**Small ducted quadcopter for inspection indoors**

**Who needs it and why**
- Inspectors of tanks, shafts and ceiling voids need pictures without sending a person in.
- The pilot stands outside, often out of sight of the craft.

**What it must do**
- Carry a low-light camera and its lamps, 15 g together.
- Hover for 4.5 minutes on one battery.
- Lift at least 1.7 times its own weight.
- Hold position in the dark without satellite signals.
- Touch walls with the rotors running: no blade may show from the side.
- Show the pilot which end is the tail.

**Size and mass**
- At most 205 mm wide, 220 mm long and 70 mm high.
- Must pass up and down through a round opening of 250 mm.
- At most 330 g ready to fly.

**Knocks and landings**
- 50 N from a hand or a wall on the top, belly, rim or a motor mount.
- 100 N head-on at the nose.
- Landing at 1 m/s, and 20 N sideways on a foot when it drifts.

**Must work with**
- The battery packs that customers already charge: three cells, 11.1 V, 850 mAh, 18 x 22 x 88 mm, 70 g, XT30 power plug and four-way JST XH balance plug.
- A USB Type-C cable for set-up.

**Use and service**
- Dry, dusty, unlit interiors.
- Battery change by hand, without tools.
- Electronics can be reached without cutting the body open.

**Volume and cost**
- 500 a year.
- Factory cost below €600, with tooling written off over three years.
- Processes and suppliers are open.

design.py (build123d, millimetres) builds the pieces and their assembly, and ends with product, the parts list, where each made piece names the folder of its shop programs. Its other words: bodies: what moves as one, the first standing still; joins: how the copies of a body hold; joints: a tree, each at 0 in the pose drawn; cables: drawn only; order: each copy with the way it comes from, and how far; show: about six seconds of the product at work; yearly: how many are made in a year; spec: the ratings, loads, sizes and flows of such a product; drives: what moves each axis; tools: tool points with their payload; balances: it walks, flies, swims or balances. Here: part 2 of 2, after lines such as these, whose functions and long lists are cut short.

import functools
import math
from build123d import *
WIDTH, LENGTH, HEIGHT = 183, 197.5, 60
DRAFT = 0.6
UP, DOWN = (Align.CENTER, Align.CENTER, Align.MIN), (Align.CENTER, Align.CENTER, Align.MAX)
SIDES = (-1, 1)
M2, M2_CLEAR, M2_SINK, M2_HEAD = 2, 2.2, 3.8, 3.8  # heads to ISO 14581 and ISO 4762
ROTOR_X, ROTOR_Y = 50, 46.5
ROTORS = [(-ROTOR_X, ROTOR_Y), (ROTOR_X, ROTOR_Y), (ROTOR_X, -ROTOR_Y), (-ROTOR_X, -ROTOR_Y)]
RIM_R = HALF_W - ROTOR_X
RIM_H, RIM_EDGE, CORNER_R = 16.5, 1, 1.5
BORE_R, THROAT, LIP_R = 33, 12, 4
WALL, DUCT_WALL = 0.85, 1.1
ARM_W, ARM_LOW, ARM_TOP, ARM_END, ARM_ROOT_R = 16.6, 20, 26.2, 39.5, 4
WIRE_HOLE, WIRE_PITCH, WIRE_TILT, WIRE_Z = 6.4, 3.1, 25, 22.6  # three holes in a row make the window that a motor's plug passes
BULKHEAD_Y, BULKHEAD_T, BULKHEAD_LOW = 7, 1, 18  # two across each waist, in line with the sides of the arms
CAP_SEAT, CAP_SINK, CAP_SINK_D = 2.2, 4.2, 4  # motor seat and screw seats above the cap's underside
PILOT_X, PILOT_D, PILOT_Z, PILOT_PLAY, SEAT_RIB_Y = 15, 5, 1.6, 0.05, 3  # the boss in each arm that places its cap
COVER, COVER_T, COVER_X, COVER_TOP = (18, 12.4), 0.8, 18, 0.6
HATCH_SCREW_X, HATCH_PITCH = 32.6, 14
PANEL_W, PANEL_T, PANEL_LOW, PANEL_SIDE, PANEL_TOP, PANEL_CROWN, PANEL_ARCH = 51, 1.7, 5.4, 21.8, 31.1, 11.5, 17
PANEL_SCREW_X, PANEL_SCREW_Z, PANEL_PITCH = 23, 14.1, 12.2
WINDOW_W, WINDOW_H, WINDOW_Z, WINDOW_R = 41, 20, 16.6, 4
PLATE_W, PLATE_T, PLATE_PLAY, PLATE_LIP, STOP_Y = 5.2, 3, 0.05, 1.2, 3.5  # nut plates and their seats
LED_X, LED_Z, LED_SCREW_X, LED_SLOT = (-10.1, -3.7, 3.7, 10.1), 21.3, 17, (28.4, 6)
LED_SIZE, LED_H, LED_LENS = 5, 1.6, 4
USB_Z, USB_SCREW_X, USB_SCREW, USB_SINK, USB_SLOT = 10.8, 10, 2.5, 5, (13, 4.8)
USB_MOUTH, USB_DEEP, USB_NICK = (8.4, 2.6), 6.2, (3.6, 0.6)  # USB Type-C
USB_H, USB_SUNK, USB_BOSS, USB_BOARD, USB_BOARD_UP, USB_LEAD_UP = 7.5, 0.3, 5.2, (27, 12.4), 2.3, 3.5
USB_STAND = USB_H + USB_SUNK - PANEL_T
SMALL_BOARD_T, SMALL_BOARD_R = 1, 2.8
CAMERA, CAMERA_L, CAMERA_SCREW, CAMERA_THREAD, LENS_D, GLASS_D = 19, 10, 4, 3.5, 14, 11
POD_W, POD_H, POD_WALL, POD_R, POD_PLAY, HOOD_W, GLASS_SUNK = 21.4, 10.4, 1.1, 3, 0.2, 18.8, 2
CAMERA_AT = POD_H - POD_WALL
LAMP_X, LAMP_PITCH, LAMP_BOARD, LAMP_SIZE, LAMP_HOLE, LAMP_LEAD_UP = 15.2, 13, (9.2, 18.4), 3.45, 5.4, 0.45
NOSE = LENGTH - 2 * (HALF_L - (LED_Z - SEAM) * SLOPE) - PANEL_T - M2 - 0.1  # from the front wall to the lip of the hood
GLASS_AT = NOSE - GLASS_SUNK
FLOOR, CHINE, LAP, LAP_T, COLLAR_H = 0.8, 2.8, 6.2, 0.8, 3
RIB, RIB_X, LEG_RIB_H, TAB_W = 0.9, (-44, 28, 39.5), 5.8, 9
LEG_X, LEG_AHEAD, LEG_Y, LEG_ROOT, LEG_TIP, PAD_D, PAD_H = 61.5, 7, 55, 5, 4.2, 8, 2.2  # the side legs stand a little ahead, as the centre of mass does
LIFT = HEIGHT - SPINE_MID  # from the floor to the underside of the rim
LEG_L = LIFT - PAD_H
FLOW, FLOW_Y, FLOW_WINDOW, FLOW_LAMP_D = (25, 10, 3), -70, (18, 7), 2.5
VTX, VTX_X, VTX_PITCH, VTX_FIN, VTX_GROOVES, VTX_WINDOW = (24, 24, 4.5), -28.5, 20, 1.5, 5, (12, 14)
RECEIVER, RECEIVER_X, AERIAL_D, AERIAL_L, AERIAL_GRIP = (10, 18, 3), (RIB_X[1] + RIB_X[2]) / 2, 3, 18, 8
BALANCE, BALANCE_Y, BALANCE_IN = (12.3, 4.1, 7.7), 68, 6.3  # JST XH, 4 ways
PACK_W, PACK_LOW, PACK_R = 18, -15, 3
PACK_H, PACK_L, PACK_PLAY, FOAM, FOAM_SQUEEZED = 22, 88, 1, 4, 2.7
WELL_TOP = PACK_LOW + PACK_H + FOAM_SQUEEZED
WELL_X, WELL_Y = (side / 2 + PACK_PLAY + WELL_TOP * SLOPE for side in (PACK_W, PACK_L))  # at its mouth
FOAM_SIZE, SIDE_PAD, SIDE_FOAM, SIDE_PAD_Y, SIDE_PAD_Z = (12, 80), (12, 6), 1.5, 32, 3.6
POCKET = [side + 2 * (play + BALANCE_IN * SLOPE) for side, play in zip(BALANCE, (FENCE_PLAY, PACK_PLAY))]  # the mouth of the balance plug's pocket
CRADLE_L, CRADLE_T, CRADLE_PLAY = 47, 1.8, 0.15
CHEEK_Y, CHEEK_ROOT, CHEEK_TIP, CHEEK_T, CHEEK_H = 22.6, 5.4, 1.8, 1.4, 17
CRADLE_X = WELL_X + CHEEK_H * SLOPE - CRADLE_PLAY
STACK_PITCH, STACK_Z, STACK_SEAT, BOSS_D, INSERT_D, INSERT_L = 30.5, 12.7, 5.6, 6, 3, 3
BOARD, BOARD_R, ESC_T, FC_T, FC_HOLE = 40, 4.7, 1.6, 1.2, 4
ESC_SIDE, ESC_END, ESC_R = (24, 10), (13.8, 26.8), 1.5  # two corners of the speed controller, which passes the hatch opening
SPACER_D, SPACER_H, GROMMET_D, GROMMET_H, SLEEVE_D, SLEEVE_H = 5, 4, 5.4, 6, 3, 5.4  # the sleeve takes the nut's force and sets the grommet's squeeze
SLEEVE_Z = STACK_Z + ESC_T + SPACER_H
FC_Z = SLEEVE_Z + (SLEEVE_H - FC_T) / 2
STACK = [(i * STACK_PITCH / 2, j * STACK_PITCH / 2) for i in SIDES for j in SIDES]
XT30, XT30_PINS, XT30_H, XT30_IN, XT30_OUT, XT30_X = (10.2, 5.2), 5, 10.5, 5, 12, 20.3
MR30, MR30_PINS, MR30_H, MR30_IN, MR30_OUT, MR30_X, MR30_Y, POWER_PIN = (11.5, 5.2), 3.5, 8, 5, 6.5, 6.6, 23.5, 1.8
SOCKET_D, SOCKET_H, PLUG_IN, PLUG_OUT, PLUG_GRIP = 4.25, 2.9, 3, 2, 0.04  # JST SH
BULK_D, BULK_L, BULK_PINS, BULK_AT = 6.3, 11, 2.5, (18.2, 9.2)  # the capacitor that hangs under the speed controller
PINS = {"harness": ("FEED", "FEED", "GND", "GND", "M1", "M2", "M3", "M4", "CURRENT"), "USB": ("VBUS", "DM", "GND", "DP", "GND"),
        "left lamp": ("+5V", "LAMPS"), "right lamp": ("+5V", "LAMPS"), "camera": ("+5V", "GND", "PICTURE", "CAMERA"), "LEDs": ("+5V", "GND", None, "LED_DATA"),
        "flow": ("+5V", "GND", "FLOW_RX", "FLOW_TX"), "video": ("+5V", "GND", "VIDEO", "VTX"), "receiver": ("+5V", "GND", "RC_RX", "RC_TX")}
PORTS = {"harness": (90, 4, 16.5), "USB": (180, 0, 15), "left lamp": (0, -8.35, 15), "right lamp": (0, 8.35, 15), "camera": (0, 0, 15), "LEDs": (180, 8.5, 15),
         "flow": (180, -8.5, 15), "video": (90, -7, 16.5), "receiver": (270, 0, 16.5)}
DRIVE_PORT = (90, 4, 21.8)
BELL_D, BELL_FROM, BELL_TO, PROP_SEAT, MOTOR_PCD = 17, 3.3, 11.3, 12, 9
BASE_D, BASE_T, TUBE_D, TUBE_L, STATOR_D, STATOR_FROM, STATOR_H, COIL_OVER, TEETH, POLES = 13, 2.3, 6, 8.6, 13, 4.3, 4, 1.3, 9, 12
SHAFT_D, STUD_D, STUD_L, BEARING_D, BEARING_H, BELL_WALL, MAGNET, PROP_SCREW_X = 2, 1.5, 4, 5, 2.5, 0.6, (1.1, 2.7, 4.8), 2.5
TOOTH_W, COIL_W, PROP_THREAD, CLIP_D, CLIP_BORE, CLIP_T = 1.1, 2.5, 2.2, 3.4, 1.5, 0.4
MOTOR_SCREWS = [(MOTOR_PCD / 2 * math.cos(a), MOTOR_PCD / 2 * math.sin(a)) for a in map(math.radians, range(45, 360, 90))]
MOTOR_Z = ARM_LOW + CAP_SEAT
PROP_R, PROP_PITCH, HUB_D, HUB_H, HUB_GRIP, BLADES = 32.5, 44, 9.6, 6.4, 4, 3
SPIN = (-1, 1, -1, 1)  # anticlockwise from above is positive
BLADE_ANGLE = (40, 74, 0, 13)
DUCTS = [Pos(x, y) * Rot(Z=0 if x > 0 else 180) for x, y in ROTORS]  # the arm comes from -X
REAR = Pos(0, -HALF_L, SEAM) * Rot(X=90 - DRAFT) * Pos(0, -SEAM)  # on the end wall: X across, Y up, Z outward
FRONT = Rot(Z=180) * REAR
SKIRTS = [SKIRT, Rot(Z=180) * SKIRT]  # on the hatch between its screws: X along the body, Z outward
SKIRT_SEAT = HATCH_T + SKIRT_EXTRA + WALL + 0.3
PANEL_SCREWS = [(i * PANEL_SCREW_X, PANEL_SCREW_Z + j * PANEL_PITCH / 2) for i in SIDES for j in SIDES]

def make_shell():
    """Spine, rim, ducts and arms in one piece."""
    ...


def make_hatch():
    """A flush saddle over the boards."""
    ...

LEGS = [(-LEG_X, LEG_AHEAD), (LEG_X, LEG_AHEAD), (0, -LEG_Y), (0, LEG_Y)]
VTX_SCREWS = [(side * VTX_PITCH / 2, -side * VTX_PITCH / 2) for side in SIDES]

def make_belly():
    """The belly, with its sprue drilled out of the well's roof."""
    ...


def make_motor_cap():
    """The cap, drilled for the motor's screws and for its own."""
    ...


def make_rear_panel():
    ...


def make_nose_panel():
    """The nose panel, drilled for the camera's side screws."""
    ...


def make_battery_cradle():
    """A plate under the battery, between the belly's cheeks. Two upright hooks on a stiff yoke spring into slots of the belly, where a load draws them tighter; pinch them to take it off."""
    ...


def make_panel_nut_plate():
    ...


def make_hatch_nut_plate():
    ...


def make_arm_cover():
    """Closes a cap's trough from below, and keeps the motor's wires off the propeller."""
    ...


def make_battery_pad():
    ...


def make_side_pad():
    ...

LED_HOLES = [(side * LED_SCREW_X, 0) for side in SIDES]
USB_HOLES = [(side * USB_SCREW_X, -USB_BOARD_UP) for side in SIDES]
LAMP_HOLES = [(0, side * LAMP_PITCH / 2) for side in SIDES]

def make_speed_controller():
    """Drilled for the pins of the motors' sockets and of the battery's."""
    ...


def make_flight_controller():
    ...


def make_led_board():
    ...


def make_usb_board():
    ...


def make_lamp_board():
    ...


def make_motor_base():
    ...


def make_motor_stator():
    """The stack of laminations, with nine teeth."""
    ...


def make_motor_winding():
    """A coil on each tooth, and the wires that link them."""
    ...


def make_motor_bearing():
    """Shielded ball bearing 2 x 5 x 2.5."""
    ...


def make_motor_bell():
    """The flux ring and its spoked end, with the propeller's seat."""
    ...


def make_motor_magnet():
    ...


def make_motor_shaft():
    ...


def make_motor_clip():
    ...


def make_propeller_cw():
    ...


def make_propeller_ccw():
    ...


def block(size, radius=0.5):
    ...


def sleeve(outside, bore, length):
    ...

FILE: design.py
def make_insert():
    """Heat-set brass insert, M2."""
    with BuildPart() as insert:
        Cylinder(INSERT_D / 2, INSERT_L, align=DOWN)
        Cylinder(M2 / 2, INSERT_L, align=DOWN, mode=Mode.SUBTRACT)
    return insert.part


def make_battery():
    with BuildPart() as pack:
        Box(PACK_W, PACK_L, PACK_H, align=UP)
        fillet(pack.edges(), PACK_R)
    return pack.part


def keyed(size, inset=0):
    """The outline of a power plug, with two corners cut off so that it goes in one way only."""
    with BuildSketch() as outline:
        RectangleRounded(size[0] - 2 * inset, size[1] - 2 * inset, 1.6 - inset)
        with Locations((size[0] / 2 - inset, 0)), GridLocations(0, size[1] - 2 * inset, 1, 2):
            RegularPolygon(2 - inset / 2, 4, mode=Mode.SUBTRACT)
    return outline.sketch


def power_socket(size, length, depth):
    """An upright XT30 or MR30 socket for a board; its mouth is at Z = 0 and looks up."""
    body, mouth = keyed(size), keyed(size, 0.6)
    with BuildPart() as socket:
        extrude(body, -length)
        extrude(mouth, -depth, mode=Mode.SUBTRACT)
    return socket.part


def power_plug(size, depth, grip):
    body, nose = keyed(size), keyed(size, 0.6 - PLUG_GRIP / 2)
    with BuildPart() as plug:
        extrude(body, grip)
        extrude(nose, -depth)
    return plug.part


def signal_socket(ways):
    """JST SH, 1 mm pitch; its mouth is at Z = 0 and looks up."""
    with BuildPart() as socket:
        Box(ways + 2, SOCKET_H, SOCKET_D, align=DOWN)
        Box(ways + 0.8, SOCKET_H - 1, PLUG_IN, align=DOWN, mode=Mode.SUBTRACT)
    return socket.part


def signal_plug(ways):
    with BuildPart() as plug:
        Box(ways + 0.8 + PLUG_GRIP, SOCKET_H - 1, PLUG_IN, align=DOWN)
        Box(ways + 2, SOCKET_H - 0.2, PLUG_OUT, align=UP)
    return plug.part


def make_usb_socket():
    """The shell of an upright USB Type-C receptacle."""
    with BuildPart() as socket:
        with BuildSketch():
            SlotOverall(USB_MOUTH[0] + 0.6, USB_MOUTH[1] + 0.6)
            SlotOverall(*USB_MOUTH, mode=Mode.SUBTRACT)
        extrude(amount=USB_H)
        with Locations((0, 0, USB_H)):
            Box(USB_NICK[0], 2 * USB_MOUTH[1], USB_NICK[1], align=DOWN, mode=Mode.SUBTRACT)
    return socket.part


def make_usb_tongue():
    """Its insulator, with the contacts."""
    with BuildPart() as tongue:
        with BuildSketch():
            SlotOverall(*USB_MOUTH)
        extrude(amount=USB_H - USB_DEEP)
        with Locations((0, 0, USB_H - USB_DEEP)):
            Box(6.7, 0.7, 4.5, align=UP)
    return tongue.part


def make_led():
    with BuildPart() as led:
        Box(LED_SIZE, LED_SIZE, LED_H, align=UP)
        with Locations((0, 0, LED_H)):
            Hole(LED_LENS / 2, LED_H / 2)
    return led.part


def make_led_lens():
    with BuildPart() as lens:
        with Locations((0, 0, LED_H)):
            Cylinder(LED_LENS / 2, LED_H / 2, align=DOWN)
    return lens.part


def make_lamp():
    with BuildPart() as lamp:
        with Locations((0, 0, 0.6)):
            Sphere(1.3)
        split(bisect_by=Plane.XY.offset(0.3))
        Box(LAMP_SIZE, LAMP_SIZE, 0.7, align=UP)
    return lamp.part


def make_camera():
    """Its front shoulder is at Z = 0, and it looks along +Z."""
    with BuildPart() as camera:
        with BuildSketch():
            RectangleRounded(CAMERA, CAMERA, 2)
        extrude(amount=-CAMERA_L)
        Cylinder(LENS_D / 2, GLASS_AT - CAMERA_AT, align=UP)
        with Locations((0, 0, GLASS_AT - CAMERA_AT)):
            Hole(GLASS_D / 2, 1.5)
        with Locations(*[Pos(side * CAMERA / 2, 0, -CAMERA_SCREW) * Rot(Y=side * 90) for side in SIDES]):
            Hole(M2 / 2, CAMERA_THREAD)
    return camera.part


def make_camera_glass():
    with BuildPart() as glass:
        with BuildSketch(Plane.XZ):
            with BuildLine():
                Polyline((GLASS_D / 2, -1.1), (GLASS_D / 2, -1.5), (0, -1.5), (0, 0))
                TangentArc((0, 0), (GLASS_D / 2, -1.1), tangent=(1, 0))
            make_face()
        revolve()
    return glass.part


def make_flow_sensor():
    """The lens and the range finder look down through the belly; between them an infrared lamp lights the floor."""
    body = block(FLOW)
    with BuildPart() as sensor:
        add(body)
        with Locations((-4.5, 0)):
            Cylinder(2.5, FLOOR + 1, align=DOWN)
        with Locations((4.5, 0)):
            Box(5, 3, FLOOR, align=DOWN)
        Cylinder(FLOW_LAMP_D / 2, FLOOR, align=DOWN)
    return sensor.part


def make_video_transmitter():
    """A board on a grooved heat sink, which looks down. The belly's floor makes ducts of the grooves."""
    body = block(VTX, 1.5)
    with BuildPart() as transmitter:
        add(body)
        with GridLocations(0, 2 * VTX_FIN, 1, VTX_GROOVES):
            Box(VTX[0], VTX_FIN, VTX_FIN, align=UP, mode=Mode.SUBTRACT)
        with Locations(*VTX_SCREWS):
            Cylinder(M2 / 2, VTX[2], align=UP, mode=Mode.SUBTRACT)
    return transmitter.part


def rod(d, length):
    with BuildPart() as part:
        Cylinder(d / 2, length, align=UP)
        fillet(part.edges().filter_by(GeomType.CIRCLE), 0.5)
    return part.part


def make_grommet():
    """A silicone damper with a groove for the flight controller, at its free length."""
    with BuildPart() as grommet:
        Cylinder(GROMMET_D / 2, GROMMET_H, align=UP)
        with BuildSketch(Plane.XY.offset((GROMMET_H - FC_T) / 2)):
            Circle(GROMMET_D)
            Circle(FC_HOLE / 2, mode=Mode.SUBTRACT)
        extrude(amount=FC_T, mode=Mode.SUBTRACT)
        Cylinder(SLEEVE_D / 2, GROMMET_H, align=UP, mode=Mode.SUBTRACT)
    return grommet.part


def make_landing_pad():
    with BuildPart() as pad:
        Cone(PAD_D / 2 - 0.65, PAD_D / 2, PAD_H, align=DOWN)
    return pad.part


def cap_screw(length):
    """ISO 4762, M2."""
    with BuildPart() as screw:
        Cylinder(M2_HEAD / 2, M2, align=UP)
        chamfer(screw.edges().group_by(Axis.Z)[-1], 0.15)
        Cylinder(M2 / 2, length, align=DOWN)
        chamfer(screw.edges().group_by(Axis.Z)[0], 0.24)
        with BuildSketch(Plane.XY.offset(M2)):
            RegularPolygon(0.75, 6, major_radius=False)
        extrude(amount=-1.1, mode=Mode.SUBTRACT)
    return screw.part


def sunk_screw(d, head, length, cross=False):
    """Countersunk, with a hexalobular socket (ISO 14581) or a cross recess (ISO 7046)."""
    with BuildPart() as screw:
        Cylinder(d / 2, length, align=DOWN)
        chamfer(screw.edges().group_by(Axis.Z)[0], 0.2)
        Cone(d / 2, head / 2, (head - d) / 2, align=DOWN)
        with BuildSketch():
            if cross:
                with PolarLocations(0, 2, angular_range=180):
                    Rectangle(2.9, 0.6)
            else:
                Circle(0.87)
                with PolarLocations(0.9, 6):
                    Circle(0.27, mode=Mode.SUBTRACT)
        extrude(amount=-0.8, mode=Mode.SUBTRACT)
    return screw.part


def nut(d, flats, thickness):
    """ISO 4032."""
    with BuildPart() as part:
        with BuildSketch():
            RegularPolygon(flats / 2, 6, major_radius=False)
            Circle(d / 2, mode=Mode.SUBTRACT)
        extrude(amount=thickness)
    return part.part


# ---------------------------------------------------------------- where everything sits

FRAME = Pos(0, 0, LIFT)
FLIP = Rot(X=180)
MOTORS = [FRAME * duct * Pos(0, 0, MOTOR_Z) * FLIP for duct in DUCTS]
BELLS = [FRAME * Pos(x, y, MOTOR_Z) * Rot(Z=angle) * FLIP for (x, y), angle in zip(ROTORS, BLADE_ANGLE)]
HUBS = [bell * Pos(0, 0, PROP_SEAT) * FLIP for bell in BELLS]
TAIL, HEAD = FRAME * REAR, FRAME * FRONT
LED_BOARD_AT = TAIL * Pos(0, LED_Z, -SMALL_BOARD_T)
USB_BOARD_AT = TAIL * Pos(0, USB_Z + USB_BOARD_UP, -USB_STAND - SMALL_BOARD_T)
LAMP_BOARDS_AT = [HEAD * Pos(side * LAMP_X, WINDOW_Z, -SMALL_BOARD_T) for side in SIDES]
CAMERA_PLACE = HEAD * Pos(0, WINDOW_Z, CAMERA_AT)
ARMS = [FRAME * duct * Pos(-PILOT_X, 0, ARM_LOW) for duct in DUCTS]  # under each arm's boss
SIDE_PADS = [FRAME * Rot(Z=angle) * Pos(wall, along) * Rot(Y=-DRAFT) * Pos(0, 0, SIDE_PAD_Z) * Rot(Y=-90) * Rot(Z=90)
             for angles, wall, places in (((0, 180), WELL_X, (-SIDE_PAD_Y, SIDE_PAD_Y)), ((90, 270), WELL_Y, (0,))) for angle in angles for along in places]
SIDE_PADS += [FRAME * Pos(0, BALANCE_Y) * Rot(Z=angle) * Pos(POCKET[1] / 2, 0) * Rot(Y=-DRAFT) * Pos(0, 0, BALANCE_IN - SIDE_PAD[1] / 2) * Rot(Y=-90) * Rot(Z=90) for angle in (90, 270)]


def upright_socket(port, board_top):
    """The mouth of a socket on the stack. Its pins run along X, as at the other end of its lead."""
    angle, along, out = port
    return FRAME * Rot(Z=angle) * Pos(along, out, board_top + SOCKET_D)


FC_SOCKETS = {name: upright_socket(port, FC_Z + FC_T) for name, port in PORTS.items()}
FAR_SOCKETS = {"harness": upright_socket(DRIVE_PORT, STACK_Z + ESC_T),
               **{name: board * Pos(0, up, -SOCKET_D) * Rot(Y=180)
                  for name, board, up in (("USB", USB_BOARD_AT, USB_LEAD_UP), ("right lamp", LAMP_BOARDS_AT[0], LAMP_LEAD_UP), ("left lamp", LAMP_BOARDS_AT[1], LAMP_LEAD_UP), ("LEDs", LED_BOARD_AT, 0))}}
MOTOR_SOCKETS = [FRAME * Pos(math.copysign(MR30_X, x), math.copysign(MR30_Y, y), STACK_Z + ESC_T + MR30_H) * Rot(Z=0 if y > 0 else 180) for x, y in ROTORS]
BATTERY_SOCKET = FRAME * Pos(XT30_X, 0, STACK_Z - XT30_H) * Rot(Z=-90) * FLIP


def ends(*names):
    """The sockets of these leads: on the flight controller, then at their far ends."""
    return [sockets[name] for sockets in (FC_SOCKETS, FAR_SOCKETS) for name in names if name in sockets]


SIGNAL_LEADS = ("camera", "LEDs", "flow", "video", "receiver")

if __name__ == "__main__":
    cap, panel_plate, hatch_plate, lamp_board, pad, grommet = make_motor_cap(), make_panel_nut_plate(), make_hatch_nut_plate(), make_lamp_board(), make_landing_pad(), make_grommet()
    base, stator, winding, bearing = make_motor_base(), make_motor_stator(), make_motor_winding(), make_motor_bearing()
    bell, magnet, shaft, clip = make_motor_bell(), make_motor_magnet(), make_motor_shaft(), make_motor_clip()
    prop_cw, prop_ccw, led, led_lens, lamp = make_propeller_cw(), make_propeller_ccw(), make_led(), make_led_lens(), make_lamp()
    socket_2, socket_4, socket_5, socket_9 = map(signal_socket, (2, 4, 5, 9))
    plug_2, plug_4, plug_5, plug_9 = map(signal_plug, (2, 4, 5, 9))
    motor_socket, motor_plug, aerial = power_socket(MR30, MR30_H, MR30_IN), power_plug(MR30, MR30_IN, MR30_OUT), rod(AERIAL_D, AERIAL_L)
    cover, side_pad = make_arm_cover(), make_side_pad()
    insert, spacer, grommet_sleeve = make_insert(), sleeve(SPACER_D, M2_CLEAR, SPACER_H), sleeve(SLEEVE_D, M2_CLEAR, SLEEVE_H)
    nut_m2, nut_usb = nut(M2, 4, 1.6), nut(USB_SCREW, 5, 2)
    m2x4, m2x5, m2x6, m2x20 = map(cap_screw, (4, 5, 6, 20))
    sunk_m2, sunk_usb = sunk_screw(M2, M2_SINK, 6), sunk_screw(USB_SCREW, USB_SINK, 12, cross=True)
    small_holes = [LED_BOARD_AT * Pos(*hole) for hole in LED_HOLES] + [board * Pos(*hole) for board in LAMP_BOARDS_AT for hole in LAMP_HOLES]
    leds = [LED_BOARD_AT * Pos(x, 0, SMALL_BOARD_T) for x in LED_X]
    usb = TAIL * Pos(0, USB_Z, -USB_STAND)
    assembly = Compound(children=[
        FRAME * make_shell(),  # Shell-1
        FRAME * make_belly(),  # Belly-1
        FRAME * make_hatch(),  # Hatch-1
        *[FRAME * duct * Pos(0, 0, ARM_LOW) * cap for duct in DUCTS],  # Motor cap
        TAIL * make_rear_panel(),  # Rear panel-1
        HEAD * make_nose_panel(),  # Nose panel-1
        FRAME * make_battery_cradle(),  # Battery cradle-1
        *[end * Pos(side * PANEL_SCREW_X, PANEL_SCREW_Z, -WALL - PLATE_T) * Rot(Z=90) * panel_plate for end in (TAIL, HEAD) for side in SIDES],  # Panel nut plate
        *[FRAME * skirt * Pos(0, 0, -SKIRT_SEAT - PLATE_T) * hatch_plate for skirt in SKIRTS],  # Hatch nut plate
        *[arm * Pos(0, 0, COVER_TOP - COVER_T) * cover for arm in ARMS],  # Arm cover
        FRAME * Pos(0, 0, WELL_TOP - FOAM) * make_battery_pad(),  # Battery pad-1
        *[place * side_pad for place in SIDE_PADS],  # Side pad
        FRAME * Pos(0, 0, STACK_Z) * make_speed_controller(),  # Speed controller-1
        FRAME * Pos(0, 0, FC_Z) * make_flight_controller(),  # Flight controller-1
        LED_BOARD_AT * make_led_board(),  # LED board-1
        USB_BOARD_AT * make_usb_board(),  # USB board-1
        *[place * lamp_board for place in LAMP_BOARDS_AT],  # Lamp board
        *[place * base for place in MOTORS],  # Motor base
        *[place * stator for place in MOTORS],  # Motor stator
        *[place * winding for place in MOTORS],  # Motor winding
        *[place * Pos(0, 0, z) * bearing for place in MOTORS for z in (0, TUBE_L - BEARING_H)],  # Motor bearing
        *[place * bell for place in BELLS],  # Motor bell
        *[place * Rot(Z=k * 360 / POLES) * magnet for place in BELLS for k in range(POLES)],  # Motor magnet
        *[place * shaft for place in BELLS],  # Motor shaft
        *[place * clip for place in BELLS],  # Motor clip
        *[place * prop_cw for place in HUBS[0::2]],  # Propeller CW
        *[place * prop_ccw for place in HUBS[1::2]],  # Propeller CCW
        *[FRAME * duct * Pos(x, y, ARM_LOW + CAP_SINK) * m2x4 for duct in DUCTS for x, y in MOTOR_SCREWS],  # Motor screw
        *[place * Pos(side * PROP_SCREW_X, 0, -HUB_GRIP) * FLIP * m2x6 for place in HUBS for side in SIDES],  # Propeller screw
        *[end * Pos(x, z, PANEL_T) * sunk_m2 for end in (TAIL, HEAD) for x, z in PANEL_SCREWS],  # Panel screw
        *[FRAME * skirt * Pos(side * HATCH_PITCH / 2, 0) * sunk_m2 for skirt in SKIRTS for side in SIDES],  # Hatch screw
        *[place * Pos(0, 0, SMALL_BOARD_T + PANEL_T) * m2x5 for place in small_holes],  # Board screw
        *[place * FLIP * nut_m2 for place in small_holes],  # Board nut
        *[TAIL * Pos(side * USB_SCREW_X, USB_Z, PANEL_T) * sunk_usb for side in SIDES],  # USB screw
        *[USB_BOARD_AT * Pos(*hole) * FLIP * nut_usb for hole in USB_HOLES],  # USB nut
        *[CAMERA_PLACE * Pos(side * (POD_W / 2 - 0.05), 0, -CAMERA_SCREW) * Rot(Y=side * 90) * m2x4 for side in SIDES],  # Camera screw
        *[arm * Pos(0, 0, COVER_TOP - COVER_T) * FLIP * m2x5 for arm in ARMS],  # Arm screw
        *[FRAME * Pos(VTX_X + x, y) * FLIP * m2x4 for x, y in VTX_SCREWS],  # Transmitter screw
        *[FRAME * Pos(x, y, STACK_SEAT) * FLIP * m2x20 for x, y in STACK],  # Stack screw
        *[FRAME * Pos(x, y, SLEEVE_Z + SLEEVE_H) * nut_m2 for x, y in STACK],  # Stack nut
        *[FRAME * Pos(x, y, STACK_Z) * insert for x, y in STACK],  # Insert
        *[arm * Pos(0, 0, PILOT_Z) * FLIP * insert for arm in ARMS],  # Arm insert
        *[FRAME * Pos(x, y, SLEEVE_Z - SPACER_H) * spacer for x, y in STACK],  # Spacer
        *[FRAME * Pos(x, y, SLEEVE_Z - (GROMMET_H - SLEEVE_H) / 2) * grommet for x, y in STACK],  # Grommet
        *[FRAME * Pos(x, y, SLEEVE_Z) * grommet_sleeve for x, y in STACK],  # Grommet sleeve
        *[place * led for place in leds],  # LED
        *[place * led_lens for place in leds[:2]],  # Blue LED lens
        *[place * led_lens for place in leds[2:]],  # Red LED lens
        *[place * Pos(0, 0, SMALL_BOARD_T) * lamp for place in LAMP_BOARDS_AT],  # Lamp
        usb * make_usb_socket(),  # USB socket-1
        usb * make_usb_tongue(),  # USB tongue-1
        *[FC_SOCKETS[name] * socket_4 for name in SIGNAL_LEADS],  # Signal socket
        FAR_SOCKETS["LEDs"] * socket_4,  # Panel socket-1
        *[place * plug_4 for place in ends(*SIGNAL_LEADS)],  # Signal plug
        *[place * socket_2 for place in ends("right lamp", "left lamp")],  # Lamp socket
        *[place * plug_2 for place in ends("right lamp", "left lamp")],  # Lamp plug
        *[place * socket_5 for place in ends("USB")],  # Data socket
        *[place * plug_5 for place in ends("USB")],  # Data plug
        *[place * socket_9 for place in ends("harness")],  # Harness socket
        *[place * plug_9 for place in ends("harness")],  # Harness plug
        *[place * motor_socket for place in MOTOR_SOCKETS],  # Motor socket
        *[place * motor_plug for place in MOTOR_SOCKETS],  # Motor plug
        CAMERA_PLACE * make_camera(),  # Camera-1
        HEAD * Pos(0, WINDOW_Z, GLASS_AT) * make_camera_glass(),  # Camera glass-1
        FRAME * Pos(0, FLOW_Y, FLOOR) * make_flow_sensor(),  # Flow sensor-1
        FRAME * Pos(VTX_X, 0, FLOOR) * make_video_transmitter(),  # Video transmitter-1
        FRAME * Pos(RECEIVER_X, 0, FLOOR) * block(RECEIVER),  # Receiver-1
        *[FRAME * Pos(side * LEG_X, LEG_AHEAD, FLOOR - LEG_L) * aerial for side in SIDES],  # Aerial
        FRAME * Pos(*BULK_AT, STACK_Z - BULK_L) * rod(BULK_D, BULK_L),  # Capacitor-1
        FRAME * Pos(0, 0, PACK_LOW) * make_battery(),  # Battery-1
        BATTERY_SOCKET * power_socket(XT30, XT30_H, XT30_IN),  # Battery socket-1
        BATTERY_SOCKET * power_plug(XT30, XT30_IN, XT30_OUT),  # Battery plug-1
        FRAME * Pos(0, BALANCE_Y, BALANCE_IN - BALANCE[2]) * block(BALANCE, 0.3),  # Balance plug-1
        *[FRAME * Pos(x, y, -LEG_L) * pad for x, y in LEGS],  # Landing pad
    ])


# ---------------------------------------------------------------- the product

def copies(name, last, first=1):
    return [f"{name}-{k}" for k in range(first, last + 1)]


def way(place, sign=1):
    """The Z direction of a place."""
    return [round(sign * v, 4) for v in place.z_axis.direction]


def tapped(start, end):
    return {"male": False, "d": M2, "pitch": 0.4, "from": list(start), "to": list(end)}


def cable(d, colour, *points):
    """A lead on the airframe through points (x, y, z, direction)."""
    return {"d": d, "finish": f"{colour} silicone", "through": [["airframe", [x, y, z + LIFT], list(heading)] for x, y, z, heading in points]}


def at_pin(socket, x, grip, sign):
    """Where a wire leaves (1) or enters (-1) the plug in a socket."""
    x, y, z = (socket * Pos(x, 0, grip)).position
    return x, y, z - LIFT, way(socket, sign)


def phase_wires():
    """Three from each winding: through the cap's trough and past its cup, through the duct wall, under the inner bulkhead and over into their plug."""
    wires, bend, low = [], 4.2, BULKHEAD_LOW - 2.8
    for (x, y), socket in zip(ROTORS, MOTOR_SOCKETS):
        i, j = math.copysign(1, x), math.copysign(1, y)
        for k, aside, up in ((-1, -4.75, 0), (0, 4.7, 0.7), (1, 4.9, -0.7)):
            end, inward, back = at_pin(socket, -i * j * k * MR30_PINS, MR30_OUT, -1), (-i, 0, 0), (0, -j, 0)
            pin_x, pin_y, top, _ = end
            wires.append(cable(1.3, "black", (x - i * 5.3, y + j * k * 1.4, MOTOR_Z - STATOR_FROM + COIL_OVER + 0.3, (-i, 0, 1)),
                               (x - i * PILOT_X, y + j * aside, WIRE_Z + up, inward), (x - i * BORE_R, y + j * k * 2.4, WIRE_Z, inward),
                               (pin_x, j * (ROTOR_Y - BULKHEAD_Y), low + 1.2, (0, -j, -0.7)), (pin_x, pin_y + j * 3 * bend, low, back),
                               (pin_x, pin_y + j * 2 * bend, low + bend, ABOVE), (pin_x, pin_y + j * 2 * bend, top, ABOVE), (pin_x, pin_y + j * bend, top + bend, back), end))
    return wires


def power_wires():
    """From the pack's side aft to its plug, and from its end past the front leg to the balance plug."""
    wires = []
    for side, colour in zip(SIDES, ("red", "black")):
        end = at_pin(BATTERY_SOCKET, side * XT30_PINS / 2, XT30_OUT, -1)
        x, y, z, _ = end
        bend, out = 8 + 1.3 * side, 9 - 1.3 * side
        wires.append(cable(2.2, colour, (PACK_W / 2, 36 - side * 1.3, -9 - side * 1.3, (1, 0, 0)), (PACK_W / 2 + out, 27, -10.5 - side * 1.3, (0, -1, -0.3)),
                           (x, y + bend, z - bend, (0, -1, 0)), end))
    for k, colour in enumerate(("black", "white", "white", "red")):
        x, low = (k - 1.5) * 2.5, BALANCE_IN - BALANCE[2]
        wires.append(cable(0.9, colour, (2.5 + k * 1.1, PACK_L / 2, -9, (0.3, 1, 0)), (5.8 + k * 1.1, LEG_Y, -10, (0, 1, 0)), (x + 1, BALANCE_Y - 4, -8.5, (-0.5, 1, 0.4)), (x, BALANCE_Y, low, ABOVE)))
    return wires


def lead(name, *points):
    """A wire for each pin, side by side and without a twist, from the flight controller through these points to the same pin of the far socket, if there is one."""
    pins, start, wires = PINS[name], FC_SOCKETS[name], []
    for k, net in enumerate(pins):
        across = k - (len(pins) - 1) / 2
        u, v, _ = start.x_axis.direction * across
        end = [at_pin(FAR_SOCKETS[name], across, PLUG_OUT, -1)] if name in FAR_SOCKETS else []
        colour = "red" if net in ("FEED", "VBUS", "+5V") else "black" if net == "GND" else "white"
        if net:
            wires.append(cable(0.6, colour, at_pin(start, across, PLUG_OUT, 1), *[(x + u, y + v, z, heading) for x, y, z, heading in points], *end))
    return wires


def signal_leads():
    """The leads to both ends pass over the motors' plugs and under the bulkheads. Each then makes a bight, so that it is plugged in outside the end window."""
    def through_waist(name, j, x, *rest):
        return lead(name, (x, j * 20, over + 0.5, (0, j, 0)), (x, j * 26.5, over, (0, j, -0.3)), (x, j * 29.5, 25, BELOW), (x, j * 29.5, 17, BELOW), (x, j * 34, under, (0, j, 0)), *rest)

    def bight(j, x):
        return (x, j * 53, under, (0, j, 0)), (x, j * 56.5, 18, ABOVE), (x, j * 60, 29, (0, j, 0)), (x, j * 63.5, 18, BELOW), (x, j * 67.5, 8, (0, j, 0))

    over, under, camera_back = 30.5, 12.7, (CAMERA_PLACE * Pos(0, 0, -CAMERA_L)).position
    lamp_x, outer_x, edge_x = PORTS["right lamp"][1], 13, ESC_SIDE[0] + 1.1
    leads = [lead("harness", (-(PORTS["harness"][2] + DRIVE_PORT[2]) / 2, DRIVE_PORT[1], over, (-1, 0, 0)), (-DRIVE_PORT[2], DRIVE_PORT[1], over - 2.7, BELOW)),
             through_waist("camera", 1, 0, *bight(1, 0), (0, camera_back.Y, camera_back.Z - LIFT, (0, 1, 0))),
             through_waist("right lamp", 1, lamp_x, *bight(1, lamp_x)), through_waist("left lamp", 1, -lamp_x, *bight(1, -lamp_x)),
             through_waist("USB", -1, 0, *bight(-1, 0)[:-1], (0, -66.5, 11, (0, -1, 0))),
             through_waist("LEDs", -1, -outer_x, *bight(-1, -outer_x + 3), (-6, -71.5, 17, (0.4, -0.3, 1))),
             through_waist("flow", -1, outer_x, (10, -58, under, (0, -1, 0)), (9, FLOW_Y + 2, FLOOR + FLOW[2], BELOW))]
    for name, i, x, top in (("video", -1, VTX_X, VTX[2]), ("receiver", 1, RECEIVER_X, RECEIVER[2])):
        y = FC_SOCKETS[name].position.Y
        leads.append(lead(name, (i * 20.5, y, over + 0.5, (i, 0, 0)), (i * edge_x, y, 26, BELOW), (i * edge_x, y, STACK_Z, BELOW), (x, y, FLOOR + top, BELOW)))
    return [wire for wires in leads for wire in wires]


def aerial_leads():
    """From each radio over the ribs and down into a side leg."""
    return [cable(1.1, "black", (x, 4, FLOOR + top + 0.55, (i, 0, 0)), (i * (LEG_X - 5), LEG_AHEAD, LEG_RIB_H + 2, (i, 0, 0)),
                  (i * LEG_X, LEG_AHEAD, LEG_RIB_H - 3, BELOW), (i * LEG_X, LEG_AHEAD, FLOOR - LEG_L + AERIAL_L, BELOW))
            for i, x, top in ((-1, VTX_X - 9, VTX[2]), (1, RECEIVER_X + 2, RECEIVER[2]))]


def jst_socket(ways):
    return {"bought": f"JST SH socket BM0{ways}B, {ways} ways, top entry", "material": "plastic", "finish": "ivory plastic", "grams": round(0.03 + 0.015 * ways, 2)}


def jst_plug(ways):
    return {"bought": f"JST SH plug, {ways} ways, keyed", "material": "plastic", "finish": "white plastic", "grams": round(0.02 + 0.01 * ways, 2)}


def put(names, side, travel=40):
    return {"put": [names] if isinstance(names, str) else names, "from": list(side), "travel": travel}


def fixed_parts(k):
    return [f"Motor base-{k}", f"Motor stator-{k}", f"Motor winding-{k}", *copies("Motor bearing", 2 * k, 2 * k - 1)]


def turning_parts(k):
    return [f"Motor bell-{k}", f"Motor shaft-{k}", f"Motor clip-{k}", *copies("Motor magnet", POLES * k, POLES * (k - 1) + 1)]


def arm_steps(k):
    """A motor is screwed to its cap on the bench. Its plug goes through the duct wall, and the cap into the arm; a jig centres the bell in the duct while the bond sets."""
    return [{"group": f"motor {k}", "steps": [{"put": [f"Motor cap-{k}"]}, put(fixed_parts(k) + turning_parts(k), BELOW), put(copies("Motor screw", 4 * k, 4 * k - 3), ABOVE, 20)]},
            put(f"@motor {k}", BELOW, 50), put(f"Arm cover-{k}", BELOW), put(f"Arm screw-{k}", BELOW)]


ABOVE, BELOW, AFT, FORE = (0, 0, 1), (0, 0, -1), way(REAR), way(FRONT)
ROTOR_NAMES = ["front left rotor", "front right rotor", "rear right rotor", "rear left rotor"]
PROPELLERS = ["Propeller CW-1", "Propeller CCW-1", "Propeller CW-2", "Propeller CCW-2"]
ON_FC = [*copies("Signal socket", 5), *copies("Lamp socket", 2), "Data socket-1", "Harness socket-1"]
ON_ESC, UNDER_ESC = ["Harness socket-2", *copies("Motor socket", 4)], ["Battery socket-1", "Capacitor-1"]

MOTOR = "brushless outrunner motor 1304, 5400 KV, 11.1 V, 5 A rated, 10 A peak, shaft 1.5"
STATUS_LED = "WS2812B LED 5 x 5, 5 V"
USB_C = "USB Type-C receptacle, upright, 16 pins"
CAMERA_UNIT = "low-light wide-angle camera module 19 x 19, 5 V 0.6 W"
SKIN = {"material": "PA6-GF30", "finish": "#3c3c3e plastic"}
TRIM = {"material": "PA6-GF30", "finish": "#4a4a4a plastic"}
SUNK_M2 = {"bought": "countersunk hexalobular screw ISO 14581, M2 x 6", "material": "steel", "finish": "stainless steel", "grams": 0.16,
           "threads": [{"male": True, "d": M2, "pitch": 0.4, "from": [0, 0, -1], "to": [0, 0, -6]}]}
PCB = {"material": "FR4", "finish": "green"}

product = {
    "name": "Ducted inspection quadcopter",
    "yearly": 500,
    "pieces": {
        "Shell": {"folder": "shell", **SKIN},
        "Belly": {"folder": "belly", **SKIN},
        "Motor cap": {"folder": "motor_cap", "material": "aluminium A380", "finish": "#4a4a4a paint"},
        "Hatch": {"folder": "hatch", **TRIM},
        "Rear panel": {"folder": "rear_panel", **TRIM},
        "Nose panel": {"folder": "nose_panel", **TRIM},
        "Battery cradle": {"folder": "battery_cradle", **TRIM},
        "Panel nut plate": {"folder": "panel_nut_plate", "material": "aluminium 6061-T6", "finish": "aluminium", "threads": [tapped((k * PANEL_PITCH / 2, 0, 0), (k * PANEL_PITCH / 2, 0, PLATE_T)) for k in SIDES]},
        "Hatch nut plate": {"folder": "hatch_nut_plate", "material": "aluminium 6061-T6", "finish": "aluminium", "threads": [tapped((k * HATCH_PITCH / 2, 0, 0), (k * HATCH_PITCH / 2, 0, PLATE_T)) for k in SIDES]},
        "Arm cover": {"folder": "arm_cover", "material": "acetal (POM)", "finish": "black plastic"},
        "Battery pad": {"folder": "battery_pad", "material": "foam", "finish": "black foam"},  # 12 kPa when squeezed by a third: it presses with about 12 N
        "Side pad": {"folder": "side_pad", "material": "foam", "finish": "black foam"},  # six line the battery's well, and two grip its balance plug
        "Speed controller": {"folder": "speed_controller", **PCB},
        "Flight controller": {"folder": "flight_controller", **PCB},
        "LED board": {"folder": "led_board", **PCB},
        "USB board": {"folder": "usb_board", **PCB},
        "Lamp board": {"folder": "lamp_board", **PCB},
        "Motor base": {"bought": MOTOR, "material": "aluminium 7075", "finish": "black anodised", "grams": 0.7, "threads": [tapped((x, y, 0), (x, y, BASE_T)) for x, y in MOTOR_SCREWS]},
        "Motor stator": {"bought": MOTOR, "material": "silicon steel", "finish": "#3f6b45 paint", "grams": 1.6},
        "Motor winding": {"bought": MOTOR, "material": "copper", "finish": "copper", "grams": 1.6},
        "Motor bearing": {"bought": MOTOR, "material": "bearing steel", "finish": "steel", "grams": 0.2},
        "Motor bell": {"bought": MOTOR, "material": "aluminium and steel", "finish": "#101010 paint", "grams": 2.4,
                       "threads": [tapped((k * PROP_SCREW_X, 0, PROP_SEAT), (k * PROP_SCREW_X, 0, PROP_SEAT - PROP_THREAD)) for k in SIDES]},
        "Motor magnet": {"bought": MOTOR, "material": "neodymium", "finish": "nickel", "grams": 0.11},
        "Motor shaft": {"bought": MOTOR, "material": "steel", "finish": "steel", "grams": 0.36},
        "Motor clip": {"bought": MOTOR, "material": "steel", "finish": "blackened steel", "grams": 0.02},
        "Propeller CW": {"bought": "propeller 65 mm, three blades, clockwise, 1.5 mm bore, two screws", "material": "PC", "finish": "clear", "grams": 1.1},
        "Propeller CCW": {"bought": "propeller 65 mm, three blades, anticlockwise, 1.5 mm bore, two screws", "material": "PC", "finish": "clear", "grams": 1.1},
        # All screws carry a nylon locking patch, which their standard names leave out
        "Motor screw": {"bought": "ISO4762 M2x4", "finish": "stainless steel"},
        "Propeller screw": {"bought": "ISO4762 M2x6", "finish": "stainless steel"},
        "Panel screw": SUNK_M2,
        "Hatch screw": SUNK_M2,
        "Board screw": {"bought": "ISO4762 M2x5", "finish": "stainless steel"},
        "Board nut": {"bought": "ISO4032 M2"},
        "USB screw": {"bought": "countersunk cross-recess screw ISO 7046, M2.5 x 12", "material": "steel", "finish": "stainless steel", "grams": 0.45,
                      "threads": [{"male": True, "d": USB_SCREW, "pitch": 0.45, "from": [0, 0, -1.3], "to": [0, 0, -12]}]},
        "USB nut": {"bought": "ISO4032 M2.5"},
        "Camera screw": {"bought": "ISO4762 M2x4", "finish": "stainless steel"},
        "Arm screw": {"bought": "ISO4762 M2x5", "finish": "blackened steel"},
        "Transmitter screw": {"bought": "ISO4762 M2x4", "finish": "stainless steel"},
        "Stack screw": {"bought": "ISO4762 M2x20"},
        "Stack nut": {"bought": "ISO4032 M2"},
        "Insert": {"bought": "INSERT M2x3"},
        "Arm insert": {"bought": "INSERT M2x3"},
        "Spacer": {"bought": "aluminium round spacer M2 x 4, plain, outside 5", "material": "aluminium", "finish": "aluminium", "grams": 0.17},
        "Grommet": {"bought": "silicone damping grommet, bore 3, for a 4 mm hole, 6 long", "material": "silicone", "finish": "blue rubber", "grams": 0.1},
        "Grommet sleeve": {"bought": "brass spacer sleeve 3 x 2.2 x 5.4", "material": "brass", "finish": "brass", "grams": 0.15},
        # The four lenses are clear and alike; their finish is the colour that they light in
        "LED": {"bought": STATUS_LED, "material": "plastic", "finish": "white plastic", "grams": 0.08},
        "Blue LED lens": {"bought": STATUS_LED, "material": "epoxy", "finish": "#5a5aff plastic", "grams": 0.01},
        "Red LED lens": {"bought": STATUS_LED, "material": "epoxy", "finish": "#ff5050 plastic", "grams": 0.01},
        "Lamp": {"bought": "white power LED 3.45 x 3.45, 3 V 350 mA", "material": "ceramic", "finish": "#fff2c0 plastic", "grams": 0.03},  # run at 145 mA
        "USB socket": {"bought": USB_C, "material": "stainless steel", "finish": "nickel", "grams": 0.45},
        "USB tongue": {"bought": USB_C, "material": "plastic", "finish": "black plastic", "grams": 0.1},
        "Signal socket": jst_socket(4), "Panel socket": jst_socket(4), "Signal plug": jst_plug(4),
        "Lamp socket": jst_socket(2), "Lamp plug": jst_plug(2),
        "Data socket": jst_socket(5), "Data plug": jst_plug(5),
        "Harness socket": jst_socket(9), "Harness plug": jst_plug(9),
        "Motor socket": {"bought": "MR30 socket, upright, 3 poles, keyed, 15 A", "material": "PA6", "finish": "yellow plastic", "grams": 1},
        "Motor plug": {"bought": "MR30 plug, 3 poles, keyed, 15 A", "material": "PA6", "finish": "yellow plastic", "grams": 1.1},
        "Camera": {"bought": CAMERA_UNIT, "material": "plastic", "finish": "black plastic", "grams": 7.5,
                   "threads": [tapped((k * CAMERA / 2, 0, -CAMERA_SCREW), (k * (CAMERA / 2 - CAMERA_THREAD), 0, -CAMERA_SCREW)) for k in SIDES]},
        "Camera glass": {"bought": CAMERA_UNIT, "material": "glass", "finish": "#1c2840 plastic", "grams": 0.3},
        "Flow sensor": {"bought": "low-light optical flow and laser range module with infrared lamp, 5 V 0.5 W", "material": "FR4", "finish": "black plastic", "grams": 1.5},
        "Video transmitter": {"bought": "5.8 GHz video transmitter with recorder and heat sink, 5 V 2 W", "material": "aluminium", "finish": "grey anodised", "grams": 5.5,
                              "threads": [tapped((x, y, 0), (x, y, VTX[2])) for x, y in VTX_SCREWS]},
        "Receiver": {"bought": "2.4 GHz control receiver, 5 V 0.3 W", "material": "FR4", "finish": "#20402a plastic", "grams": 0.8},
        "Aerial": {"bought": "helical stub aerial 3 x 18, 2.4 and 5.8 GHz", "material": "plastic", "finish": "black plastic", "grams": 0.4},
        "Capacitor": {"bought": "polymer capacitor 220 uF 25 V, 6.3 x 11", "material": "aluminium", "finish": "#2050a0 plastic", "grams": 1},
        "Battery": {"bought": "lithium polymer battery pack 3S, 11.1 V, 850 mAh, 60 C", "material": "lithium polymer", "finish": "#d0d0d0 plastic", "grams": 70},
        "Battery socket": {"bought": "XT30 socket, upright, keyed, 30 A", "material": "PA6", "finish": "yellow plastic", "grams": 0.8},
        "Battery plug": {"bought": "XT30 plug, keyed, 30 A", "material": "PA6", "finish": "yellow plastic", "grams": 0.9},
        "Balance plug": {"bought": "JST XH plug, 4 ways, keyed", "material": "plastic", "finish": "white plastic", "grams": 0.3},
        "Landing pad": {"bought": "FOOT 8x2.2"},
    },
    "bodies": {"airframe": ["Shell-1"],
               **{name: [*turning_parts(k), PROPELLERS[k - 1], *copies("Propeller screw", 2 * k, 2 * k - 1)] for k, name in enumerate(ROTOR_NAMES, 1)}},
    "joins": [
        *[[name, "Shell-1", "glue"] for name in ("Belly-1", *copies("Motor cap", 4), *copies("Panel nut plate", 4), *copies("Hatch nut plate", 2))],
        *[[name, "Belly-1", "glue"] for name in ("Battery pad-1", *copies("Side pad", 8), *copies("Aerial", 2), *copies("Landing pad", 4))],
        *[[name, "Belly-1", "glue"] for name in ("Flow sensor-1", "Receiver-1")],  # adhesive tape, which peels off for a change
        *[[name, "Belly-1", "press"] for name in copies("Insert", 4)],  # knurled, and set hot
        *[[name, "Shell-1", "press"] for name in copies("Arm insert", 4)],
        ["Battery cradle-1", "Belly-1", "snap"],
        *[[name, "LED board-1", "solder"] for name in (*copies("LED", 4), "Panel socket-1")],
        *[[name, "USB board-1", "solder"] for name in ("USB socket-1", "USB tongue-1", "Data socket-2")],
        *[[name, f"Lamp board-{k}", "solder"] for k in (1, 2) for name in (f"Lamp-{k}", f"Lamp socket-{k + 2}")],
        *[[name, "Flight controller-1", "solder"] for name in ON_FC],
        *[[name, "Speed controller-1", "solder"] for name in (*ON_ESC, *UNDER_ESC)],
        # All plugs hold by their sprung contacts or friction pips, and pull out by hand
        *[[socket.replace("socket", "plug"), socket, "press"] for socket in (*ON_FC, *ON_ESC, "Battery socket-1", "Data socket-2", *copies("Lamp socket", 4, 3))],
        ["Signal plug-6", "Panel socket-1", "press"],
    ],
    "joints": [{"name": name, "type": "hinge", "on": "airframe", "moves": name, "at": [x, y, LIFT + MOTOR_Z - PROP_SEAT], "axis": [0, 0, 1]} for name, (x, y) in zip(ROTOR_NAMES, ROTORS)],
    # Direct drive at 1.77 mN m an ampere: 5 A rated, 10 A peak. It hovers at 28500 rpm and 4.2 A; the peak gives 45000 rpm for a few seconds.
    "drives": [{"joint": name, "by": [f"Motor base-{k}", f"Motor bell-{k}"], "rated": 0.009, "peak": 0.018, "speed": 45000 * 6} for k, name in enumerate(ROTOR_NAMES, 1)],
    "tools": [{"on": "Nose panel-1", "at": list(CAMERA_PLACE.position), "payload_kg": 0.015}],
    "balances": True,
    # Rails: battery 11.1 V, 10 A in hover, by two 18 AWG wires and the XT30 plug straight into the speed controller, its capacitor and its 1 milliohm shunt. The flight controller
    #   caps the mean throttle at 39000 rpm, which keeps all four motors within the plug's 30 A and lifts 1.9 times the weight.
    #   5 V, 2 A, from the flight controller's step-down converter, which the harness feeds through a 2 A fuse; 3.3 V from a regulator on each of the two controllers.
    #   USB feeds only the flight controller's 3.3 V, through a diode. The pack is charged off the craft, through its balance plug; like all flight packs it has no cut-off of its own.
    # Motors: each has a gate driver and a three-phase bridge on the speed controller, and three 26 AWG wires to an MR30 plug, 10 A peak.
    #   The bridge brakes it and reads its back voltage: no brake, no encoder.
    # Harness, 9 ways: battery and ground twice, four throttle lines that also bring each motor's speed back, and the battery's current.
    # Leads from the flight controller: two lamps (2 ways, switched), USB board (5 ways), and with 4 ways camera (video), LED board (data), flow sensor (serial),
    #   video transmitter (video with the battery's state laid over it, serial) and receiver (serial). A coaxial lead runs from each radio to its aerial.
    # Stop: only the transmitter's disarm switch cuts the bridges in the air; the battery plug isolates everything. A low battery is shown in the video and sounds the buzzer;
    #   when it is nearly empty, or the link is lost, the craft lands on its range sensor and barometer, and then disarms.
    # Cooling: each propeller draws air over its motor, and through the hull: in at the belly through the video transmitter's grooves and round the battery plug,
    #   past the boards, and out through the four wire windows. Until the craft is armed, the video transmitter is held at its lowest power.
    "cables": phase_wires() + power_wires() + signal_leads() + aerial_leads(),
    "order": [
        {"put": ["Belly-1"]},
        put(copies("Insert", 4), ABOVE), put(copies("Stack screw", 4), BELOW),
        put(["Flow sensor-1", "Receiver-1", "Video transmitter-1", *copies("Aerial", 2)], ABOVE), put(copies("Transmitter screw", 2), BELOW),
        put("Battery pad-1", BELOW), *[{"put": [pad], "path": [way(place), [0, 0, -40]]} for pad, place in zip(copies("Side pad", 8), SIDE_PADS)], put(copies("Landing pad", 4), BELOW),
        # The stack goes on its four studs, and is screwed down and plugged while the belly lies open
        {"group": "speed controller", "steps": [{"put": ["Speed controller-1"]}, put(ON_ESC, ABOVE), put(UNDER_ESC, BELOW)]},
        put("@speed controller", ABOVE), put(copies("Spacer", 4), ABOVE), put("Harness plug-2", ABOVE),
        {"group": "flight controller", "steps": [{"put": ["Flight controller-1"]}, put(ON_FC, ABOVE), put(copies("Grommet", 4), ABOVE), put(copies("Grommet sleeve", 4), ABOVE)]},
        put("@flight controller", ABOVE), put(copies("Stack nut", 4), ABOVE), put([socket.replace("socket", "plug") for socket in ON_FC], ABOVE),
        # The shell gets its motors while it lies open too; their leads are laid under the bulkheads and out through the hatch opening
        {"group": "shell", "steps": [
            {"put": ["Shell-1"]}, put(copies("Arm insert", 4), BELOW),
            put(copies("Panel nut plate", 2), way(REAR * Rot(X=90))), put(copies("Panel nut plate", 4, 3), way(FRONT * Rot(X=90))), put(copies("Hatch nut plate", 2), BELOW),
            *[step for k in (1, 2, 3, 4) for step in arm_steps(k)]]},
        put("@shell", ABOVE, 60), put(copies("Motor plug", 4), ABOVE),
        {"group": "LED board", "steps": [
            {"put": ["LED board-1"]}, *[put([f"LED-{k}", lens], AFT) for k, lens in enumerate(copies("Blue LED lens", 2) + copies("Red LED lens", 2), 1)], put("Panel socket-1", way(REAR, -1))]},
        {"group": "USB board", "steps": [{"put": ["USB board-1"]}, put(["USB socket-1", "USB tongue-1"], AFT), put("Data socket-2", way(REAR, -1))]},
        {"group": "rear panel", "steps": [
            {"put": ["Rear panel-1"]}, put("@LED board", way(REAR, -1)), put(copies("Board screw", 2), AFT), put(copies("Board nut", 2), way(REAR, -1)),
            put("@USB board", way(REAR, -1)), put(copies("USB screw", 2), AFT), put(copies("USB nut", 2), way(REAR, -1)), put(["Signal plug-6", "Data plug-2"], way(REAR, -1))]},
        put("@rear panel", AFT), put(copies("Panel screw", 4), AFT),
        *[{"group": f"lamp {k}", "steps": [{"put": [f"Lamp board-{k}"]}, put(f"Lamp-{k}", FORE), put(f"Lamp socket-{k + 2}", way(FRONT, -1))]} for k in (1, 2)],
        {"group": "nose", "steps": [
            {"put": ["Nose panel-1"]}, put("@lamp 1", way(FRONT, -1)), put("@lamp 2", way(FRONT, -1)), put(copies("Board screw", 6, 3), FORE), put(copies("Board nut", 6, 3), way(FRONT, -1)),
            put(["Camera-1", "Camera glass-1"], way(FRONT, -1)), put("Camera screw-1", (1, 0, 0)), put("Camera screw-2", (-1, 0, 0)), put(copies("Lamp plug", 4, 3), way(FRONT, -1))]},
        put("@nose", FORE), put(copies("Panel screw", 8, 5), FORE),
        put("Hatch-1", ABOVE), put(copies("Hatch screw", 2), way(SKIRTS[0]), 20), put(copies("Hatch screw", 4, 3), way(SKIRTS[1]), 20),
        put(PROPELLERS, BELOW), put(copies("Propeller screw", 8), BELOW),
        put("Battery-1", BELOW), put("Battery cradle-1", BELOW), put(["Battery plug-1", "Balance plug-1"], BELOW),
    ],
    "show": [{"light": True, "seconds": 0.5},
             *[{"move": {name: hand * 360 * turns for name, hand, turns in zip(ROTOR_NAMES, SPIN, totals)}, "seconds": 1.5, "steady": True}
               for totals in ((1, 1, 1, 1), (4, 4, 4, 4), (8, 6, 8, 6), (10, 8, 12, 10))]],
    "spec": {"size": [WIDTH, LENGTH, HEIGHT], "grams": 260, "volts": 11.1, "watts": 115, "run_hours": 0.075,
             # Full thrust on each cap; a hand or a knock on a cap, the hatch, the belly, the rim and the hood; a landing that drifts; the battery in a hard landing at 1 m/s, and a finger on its cradle
             "loads": [*[{"on": cap, "newtons": 2.2, "way": [0, 0, 1], "at": [x, y, LIFT + MOTOR_Z]} for cap, (x, y) in zip(copies("Motor cap", 4), ROTORS)],
                       {"on": "Motor cap-2", "newtons": 50, "way": [0, 0, -1], "at": [ROTOR_X, ROTOR_Y, LIFT + ARM_TOP]},
                       {"on": "Hatch-1", "newtons": 50, "way": [0, 0, -1], "at": [0, 0, HEIGHT]},
                       {"on": "Belly-1", "newtons": 50, "way": [0, 0, 1], "at": [RIB_X[2], 0, LIFT]},
                       {"on": "Shell-1", "newtons": 50, "way": [-1, -1, 0], "at": [ROTOR_X + RIM_R / math.sqrt(2), ROTOR_Y + RIM_R / math.sqrt(2), LIFT + RIM_H / 2]},
                       {"on": "Nose panel-1", "newtons": 100, "way": [0, -1, 0], "at": list((HEAD * Pos(0, WINDOW_Z + POD_W / 2 - POD_WALL / 2, NOSE)).position)},
                       {"on": "Belly-1", "newtons": 20, "way": [0, 1, 0], "at": [LEG_X, LEG_AHEAD, PAD_H]},
                       {"on": "Battery cradle-1", "newtons": 20, "way": [1, 0, 0], "at": [-CRADLE_X, CHEEK_Y / 2, LIFT + PACK_LOW - CRADLE_T / 2]},
                       {"on": "Battery cradle-1", "newtons": 150, "way": [0, 0, -1], "at": [0, 0, LIFT + PACK_LOW]}]},
}
